We run a rehabilitation hospital, and many of our patients have a right hand that's half paralysed after a stroke or nerve injury. They can still tense the forearm, but can't close or open their fingers. I'd like a portable, battery-powered hand exoskeleton that moves the index and middle fingers, so they can practise picking things up at home. The thumb and the other two fingers stay free. Our therapy workshop will fit and look after them, about ten a year.

It should follow the wearer's own forearm muscle signals, close from a flat hand to a loose fist within 2.5 seconds, and carry 1 kg between the two fingers. A session is 2.5 hours on one charge. The grip must hold if power goes, and there must be a way to free the hand with no power at all. It must never force a finger joint backwards, whatever the software does, and the wearer must never be connected to the charger. Keep what sits on the hand under 150 g and everything together under 650 g. Plan for a hand 85 mm across the knuckles and wrists from 175 to 200 mm round. Patients put it on with their other hand. Anything not on the hand can hang on a 40 mm belt, within 170 x 155 x 60 mm including whatever sticks out, cords aside, and the arm has to reach out freely. Use is indoors and dry, but against skin.

Cost matters, though this is a middle-priced device, not a throwaway. The maker is a small prototype workshop with two people, and ten a year will never pay for a mould.

**Design reasoning**

## What one finger has to do

One kilogram between two fingers is 0.5 kg each, or 4.9 N at the fingertip. From the middle finger's knuckle to the middle of its fingertip is 99 mm, so the knuckle needs 4.9 N x 0.099 m = 0.49 N m. The middle joint, 51 mm from the load, needs 0.25 N m.

The joints lie inside the finger, about 11 mm under the middle of a 3 mm sheet laid on its back. Knuckle, middle and end joint bend 90, 100 and 80 degrees in a full fist, 4.7 rad in all, so such a sheet lengthens by 11 x 4.7 = 52 mm. Whatever lies there must give that much.

## Motors on the belt, wires to the hand

A gearmotor with brake weighs 65.5 g and the battery 88 g. Two motors and the battery make 219 g, which breaks the 150 g limit before there is any glove. They go on the belt, and wires in sheaths carry the pull.

A rigid linkage over the fingers would need sliding or extra joints for those 52 mm, and pivots set to each patient. A soft glove uses the wearer's own joints as hinges. On each finger one closing wire runs under it and one opening wire along its back.

One motor for both fingers would need 2 x 97 N on a 6.25 mm radius, or 1.2 N m. The gearhead is good for 0.9 N m. Each finger gets its own motor, which also lets the fingers close differently round an object.

## A strip that stretches like a spring

Each finger wears a strip 27 mm wide and 3 mm thick, cut by hexagonal slots at 11 mm pitch: seven on the index finger, eight on the middle. Two flutes on the skin's side thin most cells to 0.6 mm, so that they open as the finger bends. I estimate 0.6 N a mm, hence 14 N at a pinch and 31 N at a fist, still to be tested. Four loops and a cap hold the finger.

Strips, back plate, cuff and palm piece are printed solid in TPU 85A, since the case's PETG can't stretch like this. Casting them would need moulds, which ten a year won't pay for. The strips print with the outer face down, so the cells stretch along the layers.

Ring straps and bands are flat, so they are laser-cut from 2 mm polyurethane rubber. They button onto studs. The wearer opens only the two bands, at the palm, with the other hand; the workshop sets the ring straps. The wrist band has seven buttonholes at 10.5 mm, giving 63 mm of adjustment.

## Wire force, from motor to fingertip

The motor gives 0.43 N m continuously and 0.61 N m at its 1 A limit. On the 12 mm groove with 0.5 mm wire that is 69 and 97 N. I allow 65% through sheaths and trumpets, leaving 45 and 63 N at the glove.

With an arm of 17.5 mm, the knuckle gets 45 x 0.0175 = 0.79 N m. At a pinch the strip takes back 14 N x 11 mm = 0.15 N m, and 0.64 N m remains against 0.49. The middle joint's arm grows from 8 mm when straight to about 11 mm at a pinch, because the wire lifts out of open gutters near the joints. That gives 0.50 - 0.15 = 0.35 N m against 0.25.

The closing wire pulls the spool sideways with up to 97 N, and the motor's shaft is rated for 80. So a 6 x 10 x 3 mm ball bearing carries the spool's far end. If the motor's front bearing sits at its mounting face, about 74 N are left on it.

## Two wires on one motor

The closing wire needs 70 mm of stroke, and 3 more on the middle finger. On the index finger that is 1.8 turns of the spool. The 10 mm opening barrel pays out 59 mm in the same turns, but the back of the finger takes only 52. So the barrel turns freely on the spool's stem. Pins drive it to open, and a torsion spring winds in slack, up to 29 mm. The spools run in bored guards with a gap of 0.25 mm, half a wire's thickness, so slack wire can't climb out.

## Holding, letting go, and not bending back

A grip held by current would drain the battery, and would be lost with the power. Each rotor has a spring-applied brake of 4 mN m instead. The hardest grip puts at most 0.61 / 231 = 2.6 mN m on it.

With the brakes on, the hand still needs a way out. The four branch sheaths join in two Y fittings, and each trunk ends on a sliding sleeve in the drive unit. One acetal clip holds both sleeves. A red cord pulls it out, the sleeves slide 83 mm, and every wire goes slack, since no stroke exceeds 73 mm.

Opening is limited in hardware to 0.39 A: 0.24 N m, 45 N at the barrel, 29 N at the glove and 0.32 N m at a joint, or 0.50 if friction takes nothing. A sleeve crimped on each opening wire lands on the sheath stop after 2 mm, which on an 11 mm arm is 10 degrees past straight for the three joints together.

## The belt unit

Case, lid and belt clip are filament prints in PETG. The spool housing has long lanes and crossing wire slots, so it is printed in PA12 powder, which needs no supports; its guards and bearing seats are then bored from one side. Spools, barrels and sleeves are turned in aluminium. Potentiometers in line with the spools report how far each closing wire is wound, each on a spring arm that forgives misalignment.

A 7.4 V pack feeds the control board through a fuse and the main switch. The latching stop button cuts only the motors and the brakes' coils, and the brakes then hold. The electrodes and the charger share one keyed socket, so they can't both be plugged in.

## Cables, assembly and service

Lines of 1.1 m run over the shoulder and down the arm. Wires are threaded from the glove through the empty housing, crimped at the spools and wound on in the open; slots and channels let the wound spools slide into their guards. The drive then drops into the case, with its nose in a notch that the lid closes. Opening wires are set last, at the clamps on the caps, for each wearer.

## Check against the brief

- **1 kg:** met by calculation up to a pinch; friction is to be tested. Missed in a full fist: the strip takes back 0.34 N m there and the liners' friction grows, and I estimate that even at the current limit an empty finger stops about 2 degrees short. The brief asks for a loose fist: the cells must be made softer, which may shorten their life, until that carries 0.5 kg a finger in a test.
- **Closing in 2.5 s:** 1.9 s for the middle finger at 60 rpm; to be tested under load.
- **Loose fist:** to be tested; the loops meet at about 70 degrees of the outer joints and then bunch. If that stops the finger too early, they must be made narrower along it.
- **2.5 hours:** 12.6 Wh at 5 W gives 2.5 hours, with no reserve; to be tested. An ageing pack would fall short, so unless the measured draw is well under 5 W, the battery must be larger, which adds mass.
- **Grip without power:** met by calculation, 4 against 2.6 mN m.
- **Release without power:** 83 mm of slack is enough; the pull, perhaps 60 N in the hardest grip, is to be tested.
- **No joint forced back:** missed in part. The stop limits the sum of three joints, so one may go back while another bends. Fitting and the current limit reduce the risk. Each joint needs its own stop at straight, such as a stiff splint that bears on the back of both bones and under the joint but leaves it free to bend, tested at the full 45 N. Its room inside the glove must still be checked.
- **Charger:** missed. The shared socket keeps the electrodes off the charger, but nothing stops a wearer from keeping the glove on while the unit charges. So the battery must come out and charge on its own, and the socket must lose its charging contacts. The case then needs a door, which adds mass, and the battery a plug that one hand can pull; both are still to be worked out.
- **Mass:** missed in all. The 110 g on the hand is an estimate, to be weighed. With solid prints the pieces come to about 640 g, and sheaths, wires and leads add about 100 g, which makes 740 g against 650, before the battery's door and the joint stops. Case and lid must be made lighter, but they weigh only about 130 g together, and 90 g would have to go. Would the hospital accept up to 800 g in all, with the excess off the hand?
- **Belt unit:** met, 148 x 148 x 50 mm over fittings, stop button and clip. On the motors' side the electrode plug would have 23 mm of room beyond the case, too little for a straight M12 one and tight for an angled one. So the socket sits at the sheath end, where there are 50 mm, and the stop button, which stands out by 16 mm, is on the motors' side. The plug is an angled one; it stands out by about 35 mm, which makes the unit 155 mm long against 170.
- **Belt:** met; the clip has 52 mm for a 40 mm belt.
- **Hand and wrist:** met in size, for an 85 mm hand; the band closes from about 160 to 223 mm.
- **One-handed fitting, arm's reach, comfort on the skin:** to be tested. That the TPU and the rubber are harmless to skin isn't shown, and needs their suppliers' proof. The crowns of the two steel staples lie on the skin's side and must be covered.
- **Thumb, ring and little finger:** no strip or loop holds them; whether the middle finger's 27 mm strip crowds the ring finger is to be tried on the hand.
- **Muscle control:** two amplifier channels are provided; to be tested on patients.
- **Cost:** not costed; none of the made pieces needs a mould.

One more point needs care. The closing wires' PTFE branch sheaths bear on their stops with about 7 MPa at the current limit, or 10 if friction takes nothing, and may creep. They must be replaced by PTFE-lined steel coil, as in the trunks, with sheath stops to suit.

The model below has none of the changes called for above. The joint stops and the take-out battery must be in before any patient wears it.

design.py (build123d, millimetres) builds the pieces and their assembly, and ends with product, the parts list, where each made piece names the folder of its shop programs. Its other words: bodies: what moves as one, the first standing still; joins: how the copies of a body hold; joints: a tree, each at 0 in the pose drawn; after: joints that move first; holds_by: the pair that keeps a setting, or hand, or load; stops: copies that meet at the end of a range; loops: pins that close a linkage; couples: gears, screws, belts and cables; springs: their two ends; cables: drawn only; order: each copy with the way it comes from, and how far; show: about six seconds of the product at work; stands: false if it is held, hung or bolted down; comes_out: pulls right out; prop: only held or worked on; in_place: wound, tied or threaded where it sits; limbs: a latch, tab or flap that bends as part of its piece; yearly: how many are made in a year; spec: the ratings, loads, sizes and flows of such a product; drives: what moves each axis; tools: tool points with their payload. Part 1 of 3:

FILE: design.py
"""Soft tendon-driven exoskeleton for the index and middle fingers of the right hand, with its belt-worn drive unit."""

from math import acos, asin, atan, copysign, cos, degrees, pi, radians, sin

from build123d import *


# ================================================================ Sizes of the glove
# Its origin is the knuckle stud: x runs up the arm, y toward the palm, z toward the little finger.
# Strips, back plate, cuff and palm piece are printed solid in soft TPU 85A filament, as the maker prints them, and their slicer settings are for it.
GLOVE_HEIGHT = 215
SHEET = 3
STRAP_T, STRAP_W = 2, 21

# Finger strips: chains of hexagonal cells, which open like a spring as the back of the finger lengthens: 0.6 N a mm for a strip
STRIP_W = 27
CELL, CELL_FLAT, NOTCH_DEPTH = 11, 5.8, 4.2
SLOT_W, SLOT_L, SLOT_POINT, POINT_R = 5, 18.2, 4.4, 0.8
FLUTE_Z, FLUTE_FLANK, FLUTE_SKIN, SEAM_LAND = (2, 11.5), 0.6, 0.6, 1.5  # two flutes on the skin's side thin the cells where they flex
GUIDE_SKIN, GUIDE_PAD_L = 1.4, 13  # the two cells from which the closing wire hangs stay thicker
FINGER_DEPTH = 24
LOOP_WALL, LOOP_R, LOOP_SLANT, BORE_R = 2, 3, 4, 9.5
CAP_L, CAP_R, CAP_GAP, CAP_EDGE_R = 26.5, 8, 1.6, 0.8
NOSE_WALL, U_TURN_R = 4.4, 7  # the closing wire turns round inside the cap's nose
LINER_D, LINER_BORE = 1.6, 0.8
GUIDE_D, GUIDE_BORE, GUIDE_Y, GUIDE_Z = 2, 1, 19.4, 10.4  # liners of the closing wire's two strands
# The strands are held only far from the joints: at the rear of the slanted loop, the front of the third, and in the cap. Elsewhere they lie in open gutters,
# and lift out as the finger bends, so that their arms grow from 8 mm to 12
GUIDE_L, GUTTER_W, GUTTER_LIP = 3.2, 2.7, 1.8
LINER_GRIP, FLARE, FLARE_L = 0.2, 0.3, 0.5  # the ways are this much under their liners, whose ends are flared hot
FINGER_W, FINGER_T = STRIP_W - 2 * LOOP_WALL, FINGER_DEPTH - SHEET - LOOP_WALL
JOINT_Y, JOINT_R = (SHEET + FINGER_T) / 2, 8.5  # the wearer's joints lie in the middle of the finger, 11 mm under the opening wire

KNUCKLE_X, FINGER_Z = -13, 18.5
FINGERS = ("index", "middle")
ROOT_L, ROOT_CELLS, OUTER_CELLS = (45, 48.5), (4, 5), 3
LOOP_CELLS = (2, 1, -1, -3)  # from the slanted loop to the cap's, counted from the cell over the middle joint
MID_L = 2.5 * CELL
CAP_X = -(CELL + CELL_FLAT) / 2 - CAP_GAP
TIP_L = CAP_L - CAP_X
WEB_L = CELL - SLOT_W
CAP_LINER_L = TIP_L - 1.5
LOOP_SHIFT = LOOP_SLANT * (GUIDE_Y - SHEET / 2) / (FINGER_DEPTH - SHEET)
U_TURN_X = NOSE_WALL / 2 - TIP_L
ARCH, ARCH_R = 11, 50  # the back falls toward the little finger
MIDDLE_TWIST, TWIST_L, MIDDLE_SPREAD = 19, 21, 3.5
AXIS_ROLL = 10  # the wearer's fingers close in planes square to the arch of the hand, and the soft strips follow them
# The ranges are a healthy finger's. The loops meet at about 70 degrees of each outer joint; beyond that they swing aside and bunch, but are drawn stiff
RANGES = {"knuckle": (-20, 90), "middle joint": (0, 100), "end joint": (0, 80)}

# Back plate and cuff
FORK_X, FORK_R = -11, 1.9
SEAM_X, REAR_X = 75, 112
WAIST_LOW, WAIST_HIGH, WAIST_R = -22, 15.5, 32
HAND_STRAP_X, WRIST_STRAP_X = 52, 96
TAB_W, TAB_SLIT, TAB_END, SLIT_END = 10, 2.5, -34, -26
ROOT_R, CORNER_R = 3, 1.2
BACK_SHEATH_Z = (-13, -1.5)
LINER_CLIP = 0.6  # a groove's mouth is this much narrower than its liner
STAPLE_Z = (-18.5, 10.5)
STAPLE_CROWN, STAPLE_WIRE, STAPLE_CLINCH = 12.7, 0.5, 3.6

# Ring straps and holed bands
RING_D, RING_HOLE, RING_PITCH, RING_NECK = 15, 5.5, 21.5, 8.5
TAIL_BENDS, NEAR_BENDS, FAR_BENDS = (-3, -2), (12, 68), (5, 15, 50)
BAND_HOLE, BAND_PITCH = 2.6, 10.5
BAND_X, BAND_SKEW = (35, 82), (8, 7)  # hand band, wrist band
BAND_ROOT_Z, BAND_TAIL, BUTTON_SLIT = -7, 25, (0.5, 3)  # each band is fused under the back, and buttons on the outside of the palm piece
BAND_HEAD_D, STUD_LEAD_IN, STUD_COLLAR, STUD_BOSS_D = 4.6, 0.8, 0.5, 13
STUD_FOOT_D, STUD_FOOT_T, STUD_COVER, STUD_PLAY = 9, 0.8, 3.5, 0.2
KNUCKLE_HEAD_D, KNUCKLE_COVER, STUD_HEAD_H = 7, 2, 1.2
TAPE_L, TAPE_T, TAPE_LIFT = 20, 0.3, 0.6

# Palm piece: depths, outline and laps
# Its thin flap under the index finger's root folds with that finger, but is drawn stiff
PALM_FRONT_Y, PALM_REAR_Y, RAMP_X = 42, 50, (9, 27)
PALM_LOW, PALM_HIGH = -17, 27
PALM_CORNERS = [(-28, -32, 2), (-25, -40, 3), (-6, -31, 8), (9, -29, 8), (24, PALM_LOW, 14), (REAR_X, PALM_LOW, 3), (REAR_X, PALM_HIGH, 3), (30, PALM_HIGH, 20),
                (10, 32, 6), (-7, 32, 4), (-7, 21, 2), (11, 21, 6), (11, -7, 6), (-7, -7, 2), (-7, -12, 4)]  # cut back where the middle finger's loops close
RIDGE_H, RIDGE_W = 3, 7
PALM_LINER_D, PALM_LINER_H, PALM_GROOVE_W = 2.4, 2.5, 2.6
RIDGE_X, GROOVE_X, BRIDGE_X = 4, 6, (17, 31)  # the wires leave the bridges so far back that they pull the knuckles to a right angle
PALM_SHEATH_Z, PALM_MOUTH_Z = (-7, 2), (-22, 13)
LANE_BEND_X = (8, 46)
LAP = 11

# Wires, sheaths and their ends
WIRE_D, SHEATH_D, SHEATH_BORE = 0.5, 4, 2
CLAMP_D, CLAMP_L, CLAMP_BORE, CLAMP_EDGE, CLAMP_SCREW_L = 7.5, 6.5, 1.5, 0.3, 5
ANVIL_L = 3  # the clamp is tapped right through, and its screw pinches both strands on the flat point of a second, sunk one
CLAMP_TURN = (35, 20)
STOP_NECK_D, STOP_NECK_L, STOP_COLLAR = 2.2, 2, 0.6
STOP_D, STOP_L, STOP_TAIL_L, STOP_BORE, STOP_EDGE = 5, 4, 6, 1.2, 0.2
BARB_D, BARB_TIP_D, BARB_L, BARB_LAND = 2.5, 1.9, 2.5, 0.3  # for PTFE tube 4 x 2, which is pushed on warm
ANCHOR_L, ANCHOR_T, ANCHOR_R, ANCHOR_LIP = 8, 7, 1, 0.4  # the blocks in which the stops sit
ANCHOR_X = REAR_X - ANCHOR_L
# A sleeve crimped on each opening wire runs in a wide liner in cuff and plate, and lands on the sheath stop when the three joints together are 10 degrees past straight.
# It lies on the finger's side of the sheath, so neither a bend nor the stretch of the line shifts it
CRIMP_D, CRIMP_L, CRIMP_GAP = 1.5, 4, 2
CRIMP_X = REAR_X - STOP_NECK_L / 2 - STOP_L - CRIMP_GAP
RUN_D, RUN_DROP, RUN_END_X = 2.2, 0.2, 42  # PTFE tube 2.2 x 1.7, for 59 mm of travel
Y_PITCH, Y_BODY_D, Y_L, Y_PORT_L, Y_PASSAGE = 11, 10.5, 36, 14, 3
Y_EYE_D, Y_EYE_BORE, Y_EYE_Z = 5.6, 3.2, 10
# A bronze trumpet on the seat of each port takes the wire from the tube's bore round a radius, and sends it off along its slant through the Y
TRUMPET_D, TRUMPET_L, TRUMPET_R, TRUMPET_EDGE = 3.9, 5, 8, 0.2
TRUMPET_ANGLE = degrees(acos(1 - (Y_PASSAGE - SHEATH_BORE) / 2 / TRUMPET_R))
TRUMPET_FLARE_L = TRUMPET_R * sin(radians(TRUMPET_ANGLE))

# The wearer's hand. Rows: x, y and z of the middle, depth, width, roll
PALM_ROWS = [(KNUCKLE_X, 18, 9, 20, 76, 9), (-6, 20, 10, 26, 82, 9), (6, 22, 10, 29, 85, 8), (24, 25, 8, 32, 85, 6), (46, 27.5, 2, 37, 88, 3), (68, 28, 2, 38, 79, 2),
             (90, 28, 7, 38, 71, 2), (112, 29, 14, 40, 68, 2), (140, 30, 24, 43, 72, 0), (175, 31, 35, 48, 76, 0), (212, 33, 46, 54, 81, 0)]
THUMB_ROWS = [(-42, 62, -43, 16, 17, 0), (-31, 59, -43, 18, 19, 0), (-19, 57, -42, 20, 20, 0), (-7, 55, -41, 20, 21, 0), (7, 47, -41, 24, 25, 0), (21, 37, -38, 32, 32, 0),
              (36, 31, -32, 34, 39, 0), (52, 29, -26, 34, 42, 0), (68, 28, -17, 28, 42, 0), (80, 28, -8, 18, 26, 0)]
RING_ROWS = [(-99, 27, 38, 14, 16, 25), (-84, 27, 38, 16, 17.5, 25), (-68, 26, 38, 17, 18, 25), (-50, 24, 37.5, 19, 20, 25), (-32, 24, 36, 18, 19, 25), (-14, 23, 34, 20, 21, 25), (4, 23, 31, 16, 18, 25)]
LITTLE_ROWS = [(-70, 41, 56, 13, 15, 35), (-57, 39, 55.5, 14, 16, 35), (-44, 37, 54.5, 15, 16, 35), (-31, 34, 53, 17, 18, 35), (-17, 31, 49, 17, 18, 35), (-2, 27, 43, 18, 19, 35), (14, 26, 36, 14, 15, 35)]

# ================================================================ Sizes of the drive unit
# Its origin is the middle of the case's underside; the sheaths leave toward +x.
CASE_AT = (0, -45, 0)
CASE_L, CASE_W, CASE_H, CASE_R = 120, 132, 40, 6
WALL, FLOOR, LID_T, LIP_H, LIP_T, SLIP = 1.6, 2, 2, 2, 1.5, 0.3
LID_BOSS_D, LID_SCREW_INSET = 8, 4.5
LID_SCREWS = [(x * (CASE_L / 2 - LID_SCREW_INSET), y * (CASE_W / 2 - LID_SCREW_INSET)) for x in (-1, 1) for y in (-1, 1)]
M3, M3_CORE, M3_CLEAR, M3_SINK_D = 3, 2.5, 3.4, 6.9
INSERT_D, INSERT_L, INSERT_HOLE_L = 4, 4, 6.5
PANEL_Z, UPPER_Z = (CASE_H + FLOOR) / 2, 26
STOP_BUTTON_X, STOP_BUTTON_D = 26, 16
ROCKER_AT, ROCKER_SIZE, ROCKER_PLAY = (-17, 29), (12.7, 19), 0.4  # it lies crosswise, with both lanes of the housing between its blades and the battery
BLADE_SIZE, BLADE_PITCH = (4.8, 0.8, 7), 7
ELECTRODE_Y, ELECTRODE_D = -46, 12  # at the sheath end, where its plug has 50 mm of room
BATTERY_SIZE, BATTERY_PLAY, POCKET_WALL, POCKET_H = (70, 18, 36), 0.6, 1.5, 10
BATTERY_AT = (14, CASE_W / 2 - WALL - BATTERY_PLAY - BATTERY_SIZE[1] / 2)
PAD_SIZE = (50, 12, 3)
VENT_W, VENT_H, VENT_PITCH, VENTS = 2, 8, 5, 4
CLIP_X, CLIP_W, CLIP_ROOT, CLIP_H, CLIP_T, CLIP_L, CLIP_SCREW_Y = 42, 30, 12, 8, 3, 70, 8
HOOK_L, HOOK_H, HOOK_UNDERCUT = 12, 2, 0.3

# Spool, along its axis from the motor's end: closing groove, hub, spring chamber, and the stem on which the opening barrel turns
SPOOL_D, SPOOL_GAP, SPOOL_EDGE, BORE_EDGE = 16, 2.3, 0.3, 0.2
GROOVES = {"closing": (12, 1, 5), "opening": (10, 21, 24)}  # barrel diameter, from, to
TURNS = {"closing": 3, "opening": 4}  # strands side by side, with the fingers straight
HUB_END, CHAMBER_END, BARREL_END, NOSE_END = 11, 17, 25, 25.5
ARBOR_D, STEM_D, STEM_PLAY, BARREL_PLAY, BARREL_NOSE_D, END_PLAY = 7, 6, 0.01, 0.07, 7.6, 0.1
SET_SCREW_Z, SET_SCREW_L = 8, 5
WIRE_HOLE_D, WIRE_HOLE_R, BEAD_D, BEAD_DEPTH = 1.2, 6.7, 2.2, 2.5
DOG_D, DOG_L, DOG_R, DOG_SEAT = 2, 8, 6.1, 4  # a hardened pin in each hub: the spool drives the barrel through them
DOG_ANGLE = 2 * degrees(asin(DOG_D / 2 / DOG_R))
SPRING_WIRE, SPRING_D, SPRING_LEG = 0.4, 8.4, 7.6  # ten coils, wound up 1.45 turns: 1.6 N in the opening wire, and 0.6 N after 29 mm of slack
CROSS_PIN_D, CROSS_PIN_L, CROSS_PIN_Z, GLUE_PLAY = 1, 6, 15.5, 0.05
STROKE = 70  # of the index finger's closing wire at a full grip (the middle finger's takes 3 more), for which the opening barrel pays out 59 mm; the back of the finger takes 52, and the spring winds in the rest
SPOOL_TURN = 360 * STROKE / (pi * (GROOVES["closing"][0] + WIRE_D))
TAKE_UP = 360 - 2 * DOG_ANGLE

# Gearmotor and potentiometer
MOTOR_D, GEARBOX_L, CAN_L, MOTOR_BOSS_D, MOTOR_BOSS_L = 16, 30, 26, 8, 1.5
BRAKE_D, BRAKE_L, MOTOR_TAG_PITCH = 10, 9, 13
MOTOR_SCREW, MOTOR_SCREW_X, MOTOR_HOLE_L, MOTOR_HEAD = 2, 6.5, 3.5, (3.8, 2)
SHAFT_D, SHAFT_L, SHAFT_FLAT, FLAT_L = 4, 14, 1.5, 10
POT_D, POT_L, POT_BUSH_D, POT_BUSH_L, POT_SHAFT_D, POT_SHAFT_L, POT_SLOT = 13, 17, 6, 6, 3, 22, (1.05, 3)
TAG_L, TAG_PITCH = 2, 3

# Spool housing: a block for two stacked spools, a lane for each line, and a nose that stands out of the case
SPOOL_X, SPOOL_OFFSET = -42.5, 9
SPOOL_Z = (PANEL_Z - SPOOL_OFFSET, PANEL_Z + SPOOL_OFFSET)
BLOCK_Y, BLOCK_FRONT, BLOCK_H = (4.5, 41), 16, CASE_H - FLOOR
SPOOL_Y = BLOCK_Y[0] + SPOOL_GAP
BEARING_Y = SPOOL_Y + NOSE_END + END_PLAY
LINE_Y = {name: SPOOL_Y + (start + end) / 2 for name, (_, start, end) in GROOVES.items()}
GUARD_D, GUARD_L = 16.5, 27.7  # the guard is bored, to leave half a wire's thickness round the spool
WIRE_SLOT, CHANNEL_D = (1.5, 3.5), 1.5
BEARING_D, BEARING_W, RACE_D, SHOULDER_D, NUT_ROOM_D, NUT_ROOM_L = 10, 3, 8, 8.8, 13, 4.4
PRESS, LOCATE = 0.02, 0.02  # bored and reamed seats are this much under, pilots this much over
LANE_D, WEB_T, WEB_END, SLIT_END_X = 15, 1.5, 25, 20
NOSE_X, NOSE_R = (CASE_L / 2 - 5, CASE_L / 2 + 10), 9
BLOCK_SCREWS = [(x, (LINE_Y["closing"] + LINE_Y["opening"]) / 2) for x in (SPOOL_X + 11.5, NOSE_X[0] - 4)]
FOOT_D, SPIGOT_H = 9, 1.6
PLATE_T, PLATE_R, PLATE_REAR, PLATE_INSET = 2, 3, 13.5, 0.5
PLATE_SCREWS, PEG_AT = [(-9.5, 0), (12, -9), (12, 9)], [(12, -15.5), (12, 15.5)]
PEG_D, DOWEL_D, DOWEL_L = 3, 2.5, 6
# Each potentiometer floats on a spring arm of its plate, and follows its spool: 0.3 mm out of line puts under 1 N on its shaft
POT_PLATE_T, POT_PAD_X, POT_RING_D, POT_ARM_W, POT_ARM_R = 0.5, 8, 11, 3, 0.6
POT_PAD_H = PLATE_T - POT_PLATE_T
FITTING_D, FITTING_L, FITTING_THREAD, FITTING_THREAD_L, FITTING_CORE = 9.5, 16, 5, 5, 4.2
EYELET_D, EYELET_L, EYELET_BORE, EYELET_PLAY = 5, 4, 1.6, 0.1

# Hand release: each trunk bears on a sleeve. One clip holds both; once it is pulled, they slide into their lanes and slacken all four wires
SLEEVE_D, SLEEVE_L, SLEEVE_GROOVE_D, SLEEVE_GROOVE_Z, SLEEVE_TAP, SLEEVE_EDGE = 12, 15, 8, 7, 7, 0.6
RELEASE_X, RELEASE_T, RELEASE_PLAY, RELEASE_LIP = CASE_L / 2 + 4, 3, 0.2, 0.3
RELEASE_ARM, RELEASE_FLEX, RELEASE_TIP, RELEASE_EYE, RELEASE_EYE_D, RELEASE_W = 3, 11, 6, 15.5, 4, 15
SLEEVE_X = RELEASE_X - SLEEVE_GROOVE_Z - RELEASE_PLAY
FORK_PITCH = LINE_Y["opening"] - LINE_Y["closing"]
GATE_REACH, GATE_WALL = 11, 2  # a gate on the nose guides the clip, which is pulled straight away from the wearer
RELEASE_PULL, SLEEVE_TRAVEL = RELEASE_TIP + SLEEVE_D / 2 + 0.5, SLEEVE_X - SPOOL_X - BLOCK_FRONT

# Boards. Sockets are (x, y, angle of the pin row, pins, pitch) on their board
BOARD_T, BOARD_R, BOARD_HOLE, BOARD_Z, BOARD_BOSS_D = 1.6, 2, 3.2, 7, 7.5
CONTROL_AT, CONTROL_SIZE, CONTROL_SHIFT, CONTROL_HOLES = (-6, -27.5), (56, 64), (2, -4), [(x, y) for x in (-22, 22) for y in (-32, 24)]
AMPLIFIER_AT, AMPLIFIER_SIZE, AMPLIFIER_HOLES = (42.5, -27.5), (52, 28), [(-22, 0), (22, 0)]
CONTROL_SEAT, AMPLIFIER_SEAT = Pos(*CONTROL_AT, BOARD_Z), Pos(*AMPLIFIER_AT, BOARD_Z) * Rot(0, 0, 90)
CONTROL_SOCKETS = {"battery": (21, -6, 90, 2, 2.5), "switch": (21, 4.5, 90, 3, 2.5), "stop": (21, -15.5, 90, 2, 2.5), "charge": (21, 15, 90, 2, 2),
                   "index motor": (11.5, -31, 0, 4, 2.5), "middle motor": (-9.5, -31.6, 180, 4, 2.5),
                   "index pot": (12.5, 23.5, 0, 3, 2), "middle pot": (3, 23.5, 0, 3, 2), "amplifier": (-8, 23.5, 0, 4, 2)}
AMPLIFIER_SOCKETS = {"electrodes": (-10, 9.5, 0, 5, 2), "control": (11, 10.5, 180, 4, 2)}
POWER_LEAD_D, SIGNAL_LEAD_D = 1.3, 0.9

ON_FLOOR = (Align.CENTER, Align.CENTER, Align.MIN)
HANGING = (Align.CENTER, Align.CENTER, Align.MAX)


# ================================================================ Courses round the hand
# A course is a start (y, z, heading, side) and runs (length, turn); side 1 goes round by the little finger, -1 by the thumb.
def walk(start, runs, distance=None):
    """Where a course ends, or where it is after that distance."""
    y, z, heading, side = start
    for length, turn in runs:
        if distance is not None:
            share = min(max(distance / length, 0), 1)
            distance, length, turn = distance - length, length * share, turn * share
        chord = 2 * length / radians(turn) * sin(radians(turn) / 2) if turn else length
        y += chord * sin(radians(heading + turn / 2))
        z += chord * cos(radians(heading + turn / 2)) * side
        heading += turn
    return y, z, heading, side


def walk_back(start, runs):
    """Where these runs begin, if they end at start."""
    return walk(start, [(-length, -turn) for length, turn in runs[::-1]])


def beside(station, offset):
    """(y, z) at an offset from the course, away from the hand."""
    y, z, heading, side = station
    return y - offset * cos(radians(heading)), z + side * offset * sin(radians(heading))


def face_at(course, distance, x=0):
    """The middle plane of a sheet at that place, looking away from the hand."""
    y, z, heading, side = walk(*course, distance)
    return Plane((x, y, z), x_dir=(1, 0, 0), z_dir=(0, -cos(radians(heading)), side * sin(radians(heading))))


def arc(radius, turn):
    return radius * radians(turn), turn


def landed(start, runs, palm_y, lap=LAP):
    """A strap's course, closed by the bend that lays its end on the inner face of the palm piece."""
    y, _, heading, _ = walk(start, runs)
    radius = (palm_y - STRAP_T / 2 - y) / (1 + cos(radians(heading)))
    return start, [*runs, arc(radius, 180 - heading), (lap, 0)]


def ring_runs(bends):
    """From the middle of the first ring to the far edge of the last: rings stay flat, necks bend."""
    return [(RING_D / 2, 0)] + [run for bend in bends for run in ((RING_PITCH - RING_D, bend), (RING_D, 0))]


def course_section(course, thickness, x=0):
    """The section of a sheet that follows a course."""
    start, runs = course
    with BuildSketch(Plane.YZ.offset(x)) as section:
        with BuildLine():
            for k, (length, turn) in enumerate(runs):
                here = walk(start, runs[:k])
                for offset in (-thickness / 2, thickness / 2):
                    a, b, c = (beside(walk(here, [(length * share, turn * share)]), offset) for share in (0, 0.5, 1))
                    if turn:
                        ThreePointArc(a, b, c)
                    else:
                        Line(a, c)
            for end in (start, walk(start, runs)):
                Line(beside(end, -thickness / 2), beside(end, thickness / 2))
        make_face()
    return section.sketch


BACK_START_Z = TAB_END - 2
BACK = ((SHEET / 2, BACK_START_Z, 0, 1), [(STRIP_W / 2 - FINGER_Z - BACK_START_Z, 0), arc(ARCH_R, ARCH), (STRIP_W + 5, 0)])


def on_back(x, z):
    """The middle plane of plate and cuff over x and z."""
    distance = z - BACK_START_Z
    return face_at(BACK, distance + z - walk(*BACK, distance)[1], x)


def start_on_back(z, offset, side):
    """The start of a course that lies along the back, at an offset from its middle plane."""
    plane = on_back(0, z).offset(offset)
    return plane.origin.Y, plane.origin.Z, side * plane.z_dir.get_angle(Vector(0, -1, 0)), side


FAR_STRAP = landed(start_on_back(8, (SHEET - STRAP_T) / 2, 1), [(21, 0), arc(24.5, 90 - ARCH)], PALM_REAR_Y)
FAR_RINGS = landed(start_on_back(0, (SHEET + STRAP_T) / 2, 1), ring_runs(FAR_BENDS), PALM_FRONT_Y, 2.5 * LAP)
TAIL_START = walk_back(start_on_back(0, (SHEET + 3 * STRAP_T) / 2, -1), [*ring_runs(TAIL_BENDS)[:-1], (RING_D / 2, 0)])
NEAR_RINGS = landed(TAIL_START, ring_runs(TAIL_BENDS + NEAR_BENDS), PALM_FRONT_Y)
BAND_Y, BAND_SEAT_Y = SHEET + STRAP_T / 2, PALM_REAR_Y + STRAP_T + RIDGE_H  # under the back, and over the palm piece's ridges
BAND_ROOTS = [[(7, 0)], [(22, 0), arc(46, ARCH + 2), (3, 0)]]  # from the end under the back to BAND_ROOT_Z
BAND_RUNS = [[(14, 0), arc(30, 35), (6.5, 0)], [(7, 0), arc(23, 90), (6, 0)]]
BAND_BUTTONED = (14, 11)  # the place of the stud, in pitches from BAND_ROOT_Z
BAND_HOLES, BUTTONHOLES = (range(2, 16), range(5, 12)), (range(10, 16), range(5, 12))  # the wrist closes from 223 to 160 mm round


def length_of(runs):
    return sum(length for length, _ in runs)


def band_place(k, n):
    """The distance of hole n from band k's fused end."""
    return length_of(BAND_ROOTS[k]) + n * BAND_PITCH


def band_course(k):
    """From under the back round the thumb's side, and over the ridges to the stud and the tail."""
    start, runs = landed(walk_back((BAND_Y, BAND_ROOT_Z, 0, -1), BAND_ROOTS[k]), BAND_ROOTS[k] + BAND_RUNS[k], BAND_SEAT_Y + STRAP_T, 0)
    return start, [*runs[:-1], (band_place(k, BAND_BUTTONED[k]) + BAND_TAIL - length_of(runs), 0)]


BANDS = [band_course(k) for k in range(2)]
BAND_PLACES = [Pos(x, 0, 0) * Rot(0, -skew, 0) for x, skew in zip(BAND_X, BAND_SKEW)]
BAND_STUDS = [BAND_PLACES[k] * face_at(BANDS[k], band_place(k, BAND_BUTTONED[k])).offset(-STRAP_T / 2 - STUD_COLLAR).location for k in range(2)]

# Places on the opening wire, over each of the wearer's joints; a strip's origin is the one over the knuckle
SEATS = [Pos(KNUCKLE_X, SHEET / 2, -FINGER_Z), Pos(on_back(KNUCKLE_X, FINGER_Z).origin) * Rot(-ARCH, 0, 0) * Rot(0, MIDDLE_SPREAD, 0)]
ROOTS = [SEATS[0], SEATS[1] * Rot(-MIDDLE_TWIST, 0, 0)]
MIDS = [root * Pos(-length, 0, 0) for root, length in zip(ROOTS, ROOT_L)]
TIPS = [mid * Pos(-MID_L, 0, 0) for mid in MIDS]


# ================================================================ Finger strips
def finger_bore():
    """The room for the finger in loops and cap."""
    with BuildSketch(Plane.YZ) as bore:
        with Locations((SHEET / 2, 0)):
            Rectangle(FINGER_T, FINGER_W, align=(Align.MIN, Align.CENTER))
        fillet(bore.vertices().group_by(Axis.X)[-1], BORE_R)
    return bore.sketch


def closing_ways():
    with BuildSketch(Plane.YZ) as ways:
        with Locations((GUIDE_Y, GUIDE_Z), (GUIDE_Y, -GUIDE_Z)):
            Circle((GUIDE_D - LINER_GRIP) / 2)
    return ways.sketch


def gutters():
    """Open toward the palm; the outer lip is cut back to a blunt edge."""
    with BuildSketch(Plane.YZ) as ways:
        SlotCenterPoint((FINGER_DEPTH, GUIDE_Z), (GUIDE_Y, GUIDE_Z), GUTTER_W)
        with Locations((GUIDE_Y + GUTTER_LIP, GUIDE_Z)):
            Rectangle(SHEET, STRIP_W, align=(Align.MIN, Align.MIN))
        mirror(about=Plane.XZ)
    return ways.sketch


def opening_way():
    with BuildSketch(Plane.YZ) as way:
        Circle((LINER_D - LINER_GRIP) / 2)
    return way.sketch


def finger_loop(x, slant, guide_x):
    """A band under the finger, hung from the cell at x; its gutters are closed round a liner at guide_x, if that is given."""
    top, bottom, half = SHEET / 2, FINGER_DEPTH - SHEET / 2, CELL_FLAT / 2
    with BuildPart() as loop:
        with BuildSketch(Plane.YZ.offset(x)) as section:
            with Locations((top, 0)):
                Rectangle(bottom - top, STRIP_W, align=(Align.MIN, Align.CENTER))
            fillet(section.vertices().group_by(Axis.X)[-1], LOOP_R)
        extrude(amount=CELL, both=True)
        with BuildSketch():
            Polygon((x - half, top), (x + half, top), (x + half - slant, bottom), (x - half - slant, bottom), align=None)
        extrude(amount=STRIP_W, both=True, mode=Mode.INTERSECT)
        extrude(finger_bore(), amount=x - CELL, mode=Mode.SUBTRACT)
        with BuildPart(mode=Mode.SUBTRACT):
            extrude(gutters(), amount=x - CELL)
            if guide_x:
                with Locations((guide_x, GUIDE_Y, 0)):
                    Box(GUIDE_L, FINGER_DEPTH, STRIP_W, mode=Mode.SUBTRACT)
        extrude(closing_ways(), amount=x - CELL, mode=Mode.SUBTRACT)
    return loop.part


def twist_at(x, twist):
    """The strip's roll against its straight part; it eases in behind the last loop."""
    return twist * (1 + cos(pi * min(-x / TWIST_L, 1))) / 2


def along_strip(corners, twist, length, start=0):
    """A section of corners (y, z) carried along the strip, following its twist."""
    stations = [-start - (TWIST_L - start) * k / 6 for k in range(7)] if twist else [-start]

    def section(x):
        with BuildSketch(Plane.YZ.offset(x).rotated((twist_at(x, twist), 0, 0))) as cut:
            Polygon(*corners, align=None)
        return cut.sketch

    with BuildPart() as bar:
        if twist:
            loft([section(x) for x in stations])
        extrude(section(stations[-1]), amount=length + stations[-1], dir=(-1, 0, 0))
    return bar.part


def twisted_bar(twist, near, far, width, length):
    """A bar along the strip, from depth near to far."""
    return along_strip([(near, -width / 2), (far, -width / 2), (far, width / 2), (near, width / 2)], twist, length)


def flutes(twist, length, start):
    floor, (inner, outer) = FLUTE_SKIN - SHEET / 2, FLUTE_Z
    beyond = 2 * (SHEET - FLUTE_SKIN) + floor
    corners = [(floor, inner + FLUTE_FLANK), (beyond, inner - FLUTE_FLANK), (beyond, outer + FLUTE_FLANK), (floor, outer - FLUTE_FLANK)]
    return [along_strip([(y, side * z) for y, z in corners[::side]], twist, length, start) for side in (-1, 1)]


def cell_x(k, n):
    """The middle of a cell, counted from the one over finger k's middle joint toward the knuckle."""
    return n * CELL - ROOT_L[k]


def guide_places(k):
    """The middles of the closing wire's liners, by the cell of their loop."""
    aside = (CELL_FLAT - GUIDE_L) / 2
    return {n: cell_x(k, n) + shift for n, shift in ((LOOP_CELLS[0], aside - LOOP_SHIFT), (LOOP_CELLS[2], -aside))}


def cell_strip(k, twist):
    """From the knuckle to the cap: flutes, a slot in each cell, and two notches at the neck ahead of it."""
    side, mouth, length = SLOT_L / 2 - SLOT_POINT, CELL - CELL_FLAT, ROOT_L[k] + MID_L - CAP_X
    slots = [cell_x(k, n) for n in range(-OUTER_CELLS, ROOT_CELLS[k])]
    with BuildPart() as strip:
        add(twisted_bar(twist, -SHEET / 2, SHEET / 2, STRIP_W, length))
        add(flutes(twist, length, SEAM_LAND), mode=Mode.SUBTRACT)
        with Locations(*[(cell_x(k, n), GUIDE_SKIN - SHEET / 2, 0) for n in guide_places(k)]):
            Box(GUIDE_PAD_L, GUIDE_SKIN - FLUTE_SKIN / 2, 2 * FLUTE_Z[1], align=(Align.CENTER, Align.MAX, Align.CENTER))
        for x in slots:
            with BuildSketch(Plane.XZ.rotated((twist_at(x, twist), 0, 0))) as slot:
                with Locations((x, 0)):
                    Polygon((0, -SLOT_L / 2), (SLOT_W / 2, -side), (SLOT_W / 2, side), (0, SLOT_L / 2), (-SLOT_W / 2, side), (-SLOT_W / 2, -side), align=None)
                fillet(slot.vertices().group_by(Axis.X)[1], POINT_R)
            extrude(amount=SHEET, both=True, mode=Mode.SUBTRACT)
        for x in [slot - CELL / 2 for slot in slots]:
            with BuildSketch(Plane.XZ.rotated((twist_at(x, twist), 0, 0))) as notches:
                with Locations((x, 0)), PolarLocations(STRIP_W / 2, 2, start_angle=90):
                    Polygon((-NOTCH_DEPTH, 0), (NOTCH_DEPTH, -mouth), (NOTCH_DEPTH, mouth), align=None)
                fillet(notches.vertices().group_by(Axis.X)[1], POINT_R)
            extrude(amount=SHEET, both=True, mode=Mode.SUBTRACT)
    return strip.part


def cap_room():
    """The hollow for the fingertip"""
    with BuildPart() as room:
        with BuildSketch(Plane.XZ) as plan:
            Rectangle(TIP_L - NOSE_WALL, FINGER_W + 0.2, align=(Align.MAX, Align.CENTER))
            fillet(plan.vertices().group_by(Axis.X)[0], CAP_R - LOOP_WALL)
        extrude(amount=-FINGER_DEPTH)
        with BuildSketch() as side:  # the nose thickens round the closing wire's way
            Rectangle(TIP_L - NOSE_WALL + 0.1, FINGER_DEPTH - LOOP_WALL, align=(Align.MAX, Align.MIN))
            fillet(side.vertices().sort_by_distance((-TIP_L, FINGER_DEPTH, 0))[0], BORE_R)
        extrude(amount=STRIP_W, both=True, mode=Mode.INTERSECT)
        extrude(finger_bore(), amount=-TIP_L, mode=Mode.INTERSECT)
    return room.part


def u_turn():
    """The way for the closing wire's liner, along both lower corners of the cap and across its nose"""
    with BuildPart() as rod:
        with BuildLine(Plane.XZ.offset(-GUIDE_Y)) as path:
            FilletPolyline((CAP_X, GUIDE_Z), (U_TURN_X, GUIDE_Z), (U_TURN_X, -GUIDE_Z), (CAP_X, -GUIDE_Z), radius=U_TURN_R)
        with BuildSketch(Plane(path.line @ 0, z_dir=path.line % 0)):
            Circle((GUIDE_D + LINER_GRIP) / 2)
        sweep()
    return rod.part


def finger_cap():
    """About the place over the end joint."""
    with BuildPart() as cap:
        with BuildSketch(Plane.XZ.offset(SHEET / 2)) as plan:
            with Locations((CAP_X, 0)):
                Rectangle(CAP_L, STRIP_W, align=(Align.MAX, Align.CENTER))
            fillet(plan.vertices().group_by(Axis.X)[0], CAP_R)
        extrude(amount=-FINGER_DEPTH)
        for rim, radius in ((0, CAP_EDGE_R), (-1, LOOP_WALL)):
            fillet(cap.faces().sort_by(Axis.Y)[rim].edges().sort_by(Axis.X)[:-1], radius)
        add(cap_room(), mode=Mode.SUBTRACT)
        add(u_turn(), mode=Mode.SUBTRACT)
    return cap.part


def finger_strip(k, twist):
    with BuildPart() as strip:
        add(cell_strip(k, twist))
        for n in LOOP_CELLS:
            add(finger_loop(cell_x(k, n), LOOP_SLANT * (n == LOOP_CELLS[0]), guide_places(k).get(n)))
        with Locations((-ROOT_L[k] - MID_L, 0, 0)):
            add(finger_cap())
        extrude(opening_way(), amount=-ROOT_L[k] - MID_L - TIP_L, mode=Mode.SUBTRACT)
    return strip.part


def make_index_strip():
    return finger_strip(0, 0)


def make_middle_strip():
    return finger_strip(1, MIDDLE_TWIST)


# ================================================================ Back plate, cuff and palm piece
def rounded_outline(corners):
    """An outline as seen from the back of the hand; corners are (x, z, radius)."""
    with BuildSketch(Plane.XZ) as outline:
        Polygon(*[corner[:2] for corner in corners], align=None)
        for x, z, radius in corners:
            if radius:
                fillet(outline.vertices().sort_by_distance((x, z, 0))[0], radius)
    return outline.sketch


def tab_pair(x, front, rear):
    """Corners of two tabs and their slit, going up the arm from the edge at front to the edge at rear."""
    near, far = TAB_SLIT / 2, TAB_SLIT / 2 + TAB_W
    return [(x - far, front, 2), (x - far, TAB_END, 2), (x - near, TAB_END, CORNER_R), (x - near, SLIT_END, 0.8),
            (x + near, SLIT_END, 0.8), (x + near, TAB_END, CORNER_R), (x + far, TAB_END, 2), (x + far, rear, 2)]


def strap_root(x, rear, front):
    """Corners where a strap leaves the sheet's edge, going toward the fingers."""
    top = max(rear, front) + ROOT_R + 0.5
    return [(x + STRAP_W / 2, rear, ROOT_R), (x + STRAP_W / 2, top, 0), (x - STRAP_W / 2, top, 0), (x - STRAP_W / 2, front, ROOT_R)]


def stud(head_d, shank_d, grip, collar, cover):
    """It is pushed through from the skin's side and glued; the sheet's face is at z = 0, and the foot takes the pull"""
    head, shank, foot, top = head_d / 2, shank_d / 2, STUD_FOOT_D / 2, collar + grip + STUD_HEAD_H
    with BuildPart() as button:
        with BuildSketch(Plane.XZ):
            Polygon((0, -cover - STUD_FOOT_T), (foot, -cover - STUD_FOOT_T), (foot, -cover), (head, -cover), (head, collar), (shank, collar),
                    (shank, collar + grip), (head, collar + grip), (head, top - STUD_LEAD_IN), (head - STUD_LEAD_IN, top), (0, top), align=None)
        revolve(axis=Axis.Z)
    return button.part


BAND_STUD = (BAND_HEAD_D, BAND_HOLE, STRAP_T, STUD_COLLAR, STUD_COVER)
KNUCKLE_STUD = (KNUCKLE_HEAD_D, RING_HOLE, 2 * STRAP_T, 0, KNUCKLE_COVER)
KNUCKLE_SEAT = on_back(0, 0).offset(SHEET / 2).location


def make_band_stud():
    return stud(*BAND_STUD)


def make_knuckle_stud():
    """For both ring straps."""
    return stud(*KNUCKLE_STUD)


def stud_hole(head_d, cover):
    """With a recess that keeps the foot off the skin"""
    with BuildPart() as hole:
        Cylinder((head_d + STUD_PLAY / 2) / 2, 2 * cover)
        with Locations((0, 0, -cover)):
            Cylinder(STUD_FOOT_D / 2 + STUD_PLAY, SHEET, align=HANGING)
    return hole.part


def back_wire(k, x):
    """A point in the middle of the sheet, on finger k's opening wire, which spreads from its sheath to the middle of its strip."""
    front, rear = SEATS[k].position.Z, BACK_SHEATH_Z[k]
    share = min((x - KNUCKLE_X) / (ANCHOR_X - KNUCKLE_X), 1)
    return on_back(x, front + (rear - front) * share).origin


def liner_groove(k, first, last, diameter, mouth, drop=0):
    """Round, and open toward the skin; a mouth that is narrower than the liner clips it in"""
    with BuildPart() as groove:
        for n in range(5):
            point = back_wire(k, first + (last - first) * n / 4)
            with BuildSketch(Plane.YZ.offset(point.X)):
                with Locations((point.Y + drop, point.Z)):
                    Circle(diameter / 2)
                    Rectangle(SHEET, mouth, align=(Align.MIN, Align.CENTER))
        loft()
    return groove.part


def back_sheet(corners, strap_x, *grooves):
    """Plate or cuff: the arched sheet, its strap round the little-finger side, and the grooves of both opening wires."""
    with BuildPart() as sheet:
        extrude(course_section(BACK, SHEET), amount=2 * REAR_X, both=True)
        extrude(rounded_outline(corners), amount=20, both=True, mode=Mode.INTERSECT)
        extrude(course_section(FAR_STRAP, STRAP_T, strap_x), amount=STRAP_W / 2, both=True)
        for k in range(2):
            for groove in grooves:
                add(liner_groove(k, *groove), mode=Mode.SUBTRACT)
    return sheet.part


def make_back_plate():
    edge, fork, front = FINGER_Z + STRIP_W / 2, FINGER_Z - STRIP_W / 2, KNUCKLE_X - 2
    far_edge = (SEATS[1] * Pos(0, 0, STRIP_W / 2)).position.Z
    corners = [(KNUCKLE_X, -edge, 0), (0, -edge, 8), (12, WAIST_LOW - 0.5, WAIST_R), *tab_pair(HAND_STRAP_X, WAIST_LOW + 1.5, WAIST_LOW + 0.5),
               (SEAM_X, WAIST_LOW, 0), (SEAM_X, WAIST_HIGH, 0), *strap_root(HAND_STRAP_X, WAIST_HIGH + 0.5, WAIST_HIGH + 0.5),
               (16, WAIST_HIGH + 1.5, WAIST_R), (0, far_edge - 1, 8), (front, far_edge, 0), (front, fork, 0),
               (FORK_X, fork, FORK_R), (FORK_X, -fork, FORK_R), (KNUCKLE_X, -fork, 0)]
    with BuildPart() as plate:
        add(back_sheet(corners, HAND_STRAP_X, (front, RUN_END_X + 1, LINER_D, LINER_D - LINER_CLIP), (RUN_END_X, SEAM_X + 1, RUN_D, RUN_D - LINER_CLIP, RUN_DROP)))
        with Locations(SEATS[1]):  # the middle strip's seam
            Box(CELL, FINGER_DEPTH, STRIP_W + 6, align=(Align.MAX, Align.CENTER, Align.CENTER), mode=Mode.SUBTRACT)
        with Locations(KNUCKLE_SEAT):
            add(stud_hole(KNUCKLE_HEAD_D, KNUCKLE_COVER), mode=Mode.SUBTRACT)
    return plate.part


def anchor_block(stops, thickness):
    """Thickens a rear edge round both sheath stops; its far face lies half of ANCHOR_T beyond them"""
    with BuildPart() as block:
        with Locations((stops[0] + stops[1]) / 2 + Vector(0, ANCHOR_T / 2, 0)):
            Box(ANCHOR_L, thickness, stops[1].Z - stops[0].Z + ANCHOR_T, align=(Align.MAX, Align.MAX, Align.CENTER))
        fillet(block.edges().sort_by(Axis.X)[:-4], ANCHOR_R)
    return block.part


def stop_sockets(stops, liner_d):
    """From the rear edge inward: a lip, the stop's seat, and the liner's way through the floor"""
    with BuildPart() as sockets:
        with Locations(*[Plane(point, z_dir=(1, 0, 0)) for point in stops]):
            Cylinder(STOP_D / 2 - ANCHOR_LIP, STOP_NECK_L, align=HANGING)
            Cylinder(liner_d / 2, ANCHOR_L, align=HANGING)
            with Locations((0, 0, -STOP_NECK_L / 2)):
                Cylinder(STOP_D / 2, STOP_L, align=HANGING)
    return sockets.part


def make_cuff():
    corners = [(SEAM_X, WAIST_LOW, 0), *tab_pair(WRIST_STRAP_X, WAIST_LOW - 0.5, WAIST_LOW - 1.5), (REAR_X, WAIST_LOW - 1.5, CORNER_R),
               (REAR_X, WAIST_HIGH - 2, CORNER_R), *strap_root(WRIST_STRAP_X, WAIST_HIGH - 1.5, WAIST_HIGH), (SEAM_X, WAIST_HIGH, 0)]
    with BuildPart() as cuff:
        add(back_sheet(corners, WRIST_STRAP_X, (SEAM_X - 1, ANCHOR_X, RUN_D, RUN_D, RUN_DROP)))
        add(anchor_block(BACK_STOPS, ANCHOR_T - SHEET / 2))
        add(stop_sockets(BACK_STOPS, RUN_D), mode=Mode.SUBTRACT)
    return cuff.part


def palm_y(x):
    """The depth of the palm piece's inner face, which climbs from the finger roots over the heel of the hand."""
    share = min(max((x - RAMP_X[0]) / (RAMP_X[1] - RAMP_X[0]), 0), 1)
    return PALM_FRONT_Y + (PALM_REAR_Y - PALM_FRONT_Y) * share


def palm_layer(inner, outer, front=-80, rear=REAR_X + 50):
    """The palm piece's section along the arm, between two heights over its inner face."""
    stations = (front, *RAMP_X, rear)
    with BuildSketch() as section:
        Polygon(*[(x, palm_y(x) + inner) for x in stations], *[(x, palm_y(x) + outer) for x in stations[::-1]], align=None)
        fillet(section.vertices().filter_by_position(Axis.X, *RAMP_X), 8)
    return section.sketch


def lane(k, width):
    """The lane of finger k's closing wire, which swings clear of the thumb."""
    def edge(shift):
        return [(-40, PALM_MOUTH_Z[k] + shift, 0), (LANE_BEND_X[0], PALM_MOUTH_Z[k] + shift, 30), (LANE_BEND_X[1], PALM_SHEATH_Z[k] + shift, 40), (REAR_X + 1, PALM_SHEATH_Z[k] + shift, 0)]

    return rounded_outline(edge(-width / 2) + edge(width / 2)[::-1])


def along_lane(k, width, section):
    with BuildPart() as bar:
        extrude(section, amount=60, both=True)
        extrude(lane(k, width), amount=80, both=True, mode=Mode.INTERSECT)
    return bar.part


def at_heel(shape, mode):
    """What a shape has within the bridges' length, or without it."""
    with BuildPart() as rest:
        add(shape)
        with Locations((sum(BRIDGE_X) / 2, PALM_REAR_Y, 0)):
            Box(BRIDGE_X[1] - BRIDGE_X[0], 40, 120, mode=mode)
    return rest.part


def palm_groove(k):
    """A liner's groove, open toward the skin but for a bridge at the heel, where the wire pulls that way."""
    return at_heel(along_lane(k, PALM_GROOVE_W, palm_layer(-1, PALM_LINER_H + PALM_GROOVE_W / 2, GROOVE_X, ANCHOR_X)), Mode.SUBTRACT)


def palm_window(k):
    """Over the bridge the groove is open outward."""
    return at_heel(along_lane(k, PALM_GROOVE_W, palm_layer(PALM_LINER_H - PALM_GROOVE_W / 2, 2 * RIDGE_H + STRAP_T)), Mode.INTERSECT)


def make_palm_piece():
    with BuildPart() as palm:
        extrude(palm_layer(0, STRAP_T), amount=60, both=True)
        for k in range(2):  # a ridge over each lane
            add(along_lane(k, RIDGE_W, palm_layer(STRAP_T / 2, STRAP_T + RIDGE_H, RIDGE_X)))
        extrude(rounded_outline(PALM_CORNERS), amount=80, both=True, mode=Mode.INTERSECT)
        for k in range(2):
            add(palm_groove(k), mode=Mode.SUBTRACT)
            add(palm_window(k), mode=Mode.SUBTRACT)
        add(anchor_block(PALM_STOPS, ANCHOR_T))
        add(stop_sockets(PALM_STOPS, PALM_LINER_D - LINER_GRIP), mode=Mode.SUBTRACT)
        with Locations(*BAND_STUDS):  # the studs look away from the hand
            Cone(STUD_BOSS_D / 2 + 0.3, STUD_BOSS_D / 2, RIDGE_H, align=HANGING)
            add(stud_hole(BAND_HEAD_D, STUD_COVER), mode=Mode.SUBTRACT)
    return palm.part


BACK_STOPS = [Vector(REAR_X, ANCHOR_T / 2, z) for z in BACK_SHEATH_Z]
PALM_STOPS = [Vector(REAR_X, PALM_REAR_Y + PALM_LINER_H, z) for z in PALM_SHEATH_Z]


# ================================================================ Straps: cut flat from 85A polyurethane sheet, listed as rubber
def ring_strap(course, rings):
    with BuildPart() as strap:
        extrude(course_section(course, STRAP_T), amount=RING_NECK / 2, both=True)
        with Locations(*[face_at(course, k * RING_PITCH) for k in range(rings)]):
            Cylinder(RING_D / 2, STRAP_T)
            Cylinder(RING_HOLE / 2, 2 * STRAP_T, mode=Mode.SUBTRACT)
    return strap.part


NEAR_RING_COUNT, FAR_RING_COUNT = len(TAIL_BENDS + NEAR_BENDS) + 1, len(FAR_BENDS) + 1


def make_near_ring_strap():
    return ring_strap(NEAR_RINGS, NEAR_RING_COUNT)


def make_far_ring_strap():
    return ring_strap(FAR_RINGS, FAR_RING_COUNT)


def band_hole(slit):
    """A buttonhole's slit points back along the band, to +y, and lets it over the stud's head unstretched."""
    with BuildSketch() as hole:
        Circle(BAND_HOLE / 2)
        if slit:
            SlotCenterPoint((0, BAND_HOLE / 4 + BUTTON_SLIT[1] / 2), (0, 0), BUTTON_SLIT[0])
    return hole.sketch


def holed_band(k):
    with BuildPart() as band:
        extrude(course_section(BANDS[k], STRAP_T), amount=STRAP_W / 2, both=True)
        fillet(band.edges().filter_by(lambda edge: abs(edge.length - STRAP_T) < 0.01), STRAP_T)
        for n in BAND_HOLES[k]:
            with BuildSketch(face_at(BANDS[k], band_place(k, n))):
                add(band_hole(n in BUTTONHOLES[k]))
            extrude(amount=STRAP_T, both=True, mode=Mode.SUBTRACT)
    return band.part


def make_hand_band():
    return holed_band(0)


def make_wrist_band():
    return holed_band(1)


# ================================================================ The glove's small pieces
def make_wire_clamp():
    with BuildPart() as clamp:
        Cylinder(CLAMP_D / 2, CLAMP_L, align=ON_FLOOR)
        chamfer(clamp.edges().filter_by(GeomType.CIRCLE), CLAMP_EDGE)
        Hole(CLAMP_BORE / 2)
        with Locations(Plane((CLAMP_D / 2, 0, CLAMP_L / 2), z_dir=(1, 0, 0))):
            Hole(M3 / 2)
    return clamp.part

def make_sheath_stop():
    """The body snaps in behind the lip of its socket; the sheath goes over the barbed tail and bears on the collar. The glove's edge is at z = 0."""
    with BuildPart() as stop:
        with Locations((0, 0, -STOP_NECK_L / 2)):
            Cylinder(STOP_D / 2, STOP_L, align=HANGING)
        chamfer(stop.faces().sort_by(Axis.Z)[0].edges(), STOP_EDGE)
        Cylinder(STOP_NECK_D / 2, STOP_NECK_L)
        with Locations((0, 0, STOP_NECK_L / 2)):
            Cylinder(SHEATH_D / 2, STOP_COLLAR, align=ON_FLOOR)
            Cylinder(SHEATH_BORE / 2, STOP_COLLAR + STOP_TAIL_L - BARB_L, align=ON_FLOOR)
            with Locations((0, 0, STOP_COLLAR + STOP_TAIL_L - BARB_L)):
                Cylinder(BARB_D / 2, BARB_LAND, align=HANGING)
                Cone(BARB_D / 2, BARB_TIP_D / 2, BARB_L, align=ON_FLOOR)
        Hole(STOP_BORE / 2)
    return stop.part


def make_tape():
    """Folded over both ring straps; the stud's head raises it in the middle."""
    height = 2 * STRAP_T - TAPE_LIFT
    with BuildPart() as tape:
        for grow, mode in ((TAPE_T, Mode.ADD), (0, Mode.SUBTRACT)):
            with BuildPart(mode=mode) as layer:
                Box(RING_D + 2 * grow, TAPE_L, height + grow, align=ON_FLOOR)
                fillet(layer.edges().filter_by(Axis.Y).group_by(Axis.Z)[-1], 0.1 + grow)
                with Locations((0, 0, height)):
                    Cone(KNUCKLE_HEAD_D / 2 + 2 + grow, KNUCKLE_HEAD_D / 2 - 0.4 + grow, STUD_HEAD_H + grow, align=ON_FLOOR)
    return tape.part


def make_staple():
    """As clinched: the crown under the seam, both legs folded down on top."""
    with BuildPart() as staple:
        with BuildSketch(Plane.XZ):
            RectangleRounded(STAPLE_CROWN, SHEET + 2 * STAPLE_WIRE, STAPLE_WIRE)
            Rectangle(STAPLE_CROWN - 2 * STAPLE_WIRE, SHEET, mode=Mode.SUBTRACT)
            with Locations((0, SHEET / 2)):
                Rectangle(STAPLE_CROWN - 2 * STAPLE_CLINCH, SHEET, mode=Mode.SUBTRACT)
        extrude(amount=STAPLE_WIRE / 2, both=True)
    return staple.part


def tube(outer, bore, length):
    with BuildPart() as piece:
        Cylinder(outer / 2, length, align=ON_FLOOR)
        Hole(bore / 2)
    return piece.part


def make_cap_liner():
    return tube(LINER_D, LINER_BORE, CAP_LINER_L)


def flared_liner(outer, bore, length):
    """A liner in which the wire slides: its flares keep it in a way of that length."""
    with BuildPart() as liner:
        with BuildSketch(Plane.XZ):
            Polygon((bore / 2, 0), (outer / 2, 0), (outer / 2, length / 2), (outer / 2 + FLARE, length / 2 + FLARE_L), (bore / 2 + FLARE, length / 2 + FLARE_L), (bore / 2, length / 2), align=None)
        revolve(axis=Axis.Z)
        mirror(about=Plane.XY)
    return liner.part


def make_web_liner():
    return flared_liner(LINER_D, LINER_BORE, WEB_L)


def make_loop_liner():
    return flared_liner(GUIDE_D, GUIDE_BORE, GUIDE_L)


def make_y_fitting():
    """Push-in Y for 4 mm tube: two ports at z = 0, one at the far end."""
    ports = [((x, 0, 0), 1) for x in (-Y_PITCH / 2, Y_PITCH / 2)] + [((0, 0, Y_L), -1)]
    with BuildPart() as fitting:
        with BuildSketch(Plane.XY.offset(Y_PORT_L)):
            SlotCenterToCenter(Y_PITCH, Y_BODY_D)
        with BuildSketch(Plane.XY.offset(Y_L - Y_PORT_L)):
            SlotCenterToCenter(0.5, Y_BODY_D)
        loft()
        for at, way in ports:
            with BuildSketch(Plane(at, x_dir=(1, 0, 0), z_dir=(0, -way, 0))):  # release collar, neck and body
                Polygon((SHEATH_D / 2, 0), (4.6, 0), (4.6, 1.4), (3.4, 1.4), (3.4, 3), (4.6, 3), (Y_BODY_D / 2 - 0.1, 4), (Y_BODY_D / 2 - 0.1, Y_PORT_L), (SHEATH_D / 2, Y_PORT_L), align=None)
            revolve(axis=Axis(at, (0, 0, 1)))
        with Locations(Plane.XZ), Locations((0, Y_EYE_Z)):  # the fixing eye between the branches
            Cylinder(Y_EYE_D / 2, Y_BODY_D - 1)
            Hole(Y_EYE_BORE / 2)
        with BuildSketch(Plane.XY.offset(Y_PORT_L)):
            SlotCenterToCenter(Y_PITCH, Y_PASSAGE)
        with BuildSketch(Plane.XY.offset(Y_L - Y_PORT_L)):
            SlotCenterToCenter(0.5, Y_PASSAGE)
        loft(mode=Mode.SUBTRACT)
    return fitting.part


def make_trumpet():
    """Its mouth lies on the port's seat, at z = 0, and the sheath bears on its other end"""
    outer, bore = TRUMPET_D / 2, SHEATH_BORE / 2
    with BuildPart() as trumpet:
        with BuildSketch(Plane.XZ):
            with BuildLine():
                flare = RadiusArc((Y_PASSAGE / 2, 0), (bore, -TRUMPET_FLARE_L), -TRUMPET_R)
                Polyline(flare @ 1, (bore, TRUMPET_EDGE - TRUMPET_L), (bore + TRUMPET_EDGE, -TRUMPET_L), (outer, -TRUMPET_L), (outer, -TRUMPET_EDGE / 2), (outer - TRUMPET_EDGE / 2, 0), flare @ 0)
            make_face()
        revolve(axis=Axis.Z)
    return trumpet.part


# ================================================================ The wearer's hand, which the glove works on
def flesh(rows, tip=0, fullness=2.1):
    """A smooth limb through rows; tip closes its first end with a dome of that length."""
    x, y, z, depth, width, roll = rows[0]
    dome = [(x - tip * cos(radians(a)), y, z, depth * sin(radians(a)), width * sin(radians(a)), roll) for a in (6, 22, 42, 64)] if tip else []
    oval = [[copysign(abs(v) ** (2 / fullness), v) for v in (cos(k * pi / 6), sin(k * pi / 6))] for k in range(12)]
    with BuildPart() as limb:
        for x, y, z, depth, width, roll in dome + rows:
            rim = Edge.make_spline([Vector(depth / 2 * u, width / 2 * v) for u, v in oval], periodic=True, parameters=list(range(13)))
            with BuildSketch(Plane((x, y, z), x_dir=(0, cos(radians(roll)), -sin(radians(roll))), z_dir=(1, 0, 0))):
                add(Face(Wire([rim])))
        loft()
    return limb.part


def make_hand():
    with BuildPart() as hand:
        add(flesh(PALM_ROWS, fullness=2.6))
        for rows, tip in ((THUMB_ROWS, 9), (RING_ROWS, 9), (LITTLE_ROWS, 8)):
            add(flesh(rows, tip))
        with Locations(*[root * Pos(0, JOINT_Y, 0) for root in ROOTS]):
            Sphere(JOINT_R, rotation=(0, 90, 0), mode=Mode.SUBTRACT)
    return hand.part


def phalanx(stations, tip=0):
    """Stations are (x, share of the loops' bore that the finger fills). Its ball turns in the socket of the one behind it."""
    with BuildPart() as bone:
        add(flesh([(x, JOINT_Y, 0, FINGER_T * share, FINGER_W * share, 0) for x, share in stations], tip))
        with Locations((0, JOINT_Y, 0)):
            Sphere(JOINT_R, rotation=(0, 90, 0))
        if not tip:
            with Locations((stations[0][0], JOINT_Y, 0)):
                Sphere(JOINT_R, rotation=(0, 90, 0), mode=Mode.SUBTRACT)
    return bone.part


def make_index_phalanx():
    return phalanx([(-ROOT_L[0], 1), (0, 1)])


def make_middle_phalanx():
    return phalanx([(-ROOT_L[1], 1), (CELL - ROOT_L[1], 1), (-TWIST_L, 0.99), (0, 0.91)])


def make_second_phalanx():
    return phalanx([(-MID_L, 1), (0, 1)])


def make_fingertip():
    return phalanx([(CAP_X - 12, 0.9), (CAP_X - 4, 0.97), (CAP_X / 2, 0.995), (0, 1)], 10)


# ================================================================ Drive unit: made pieces
def insert_hole(depth=INSERT_HOLE_L):
    """The bore for a heat-set M3 insert and the screw's tip, below z = 0."""
    with BuildPart() as bore:
        Cylinder(INSERT_D / 2, INSERT_L, align=HANGING)
        Cylinder(M3_CLEAR / 2, depth, align=HANGING)
    return bore.part


def board_screws():
    return [tuple((seat * Pos(*hole)).position)[:2] for seat, holes in ((CONTROL_SEAT, CONTROL_HOLES), (AMPLIFIER_SEAT, AMPLIFIER_HOLES)) for hole in holes]


def case_outline(inset):
    with BuildSketch() as outline:
        RectangleRounded(CASE_L - 2 * inset, CASE_W - 2 * inset, CASE_R - inset)
    return outline.sketch


def nose_section(x, play=0):
    with BuildSketch(Plane.YZ.offset(x)) as section:
        with Locations((NOSE_Y, PANEL_Z)):
            SlotOverall(NOSE_W + 2 * play, 2 * (NOSE_R + play))
    return section.sketch


NOSE_Y, NOSE_W = (LINE_Y["closing"] + LINE_Y["opening"]) / 2, FORK_PITCH + 2 * NOSE_R
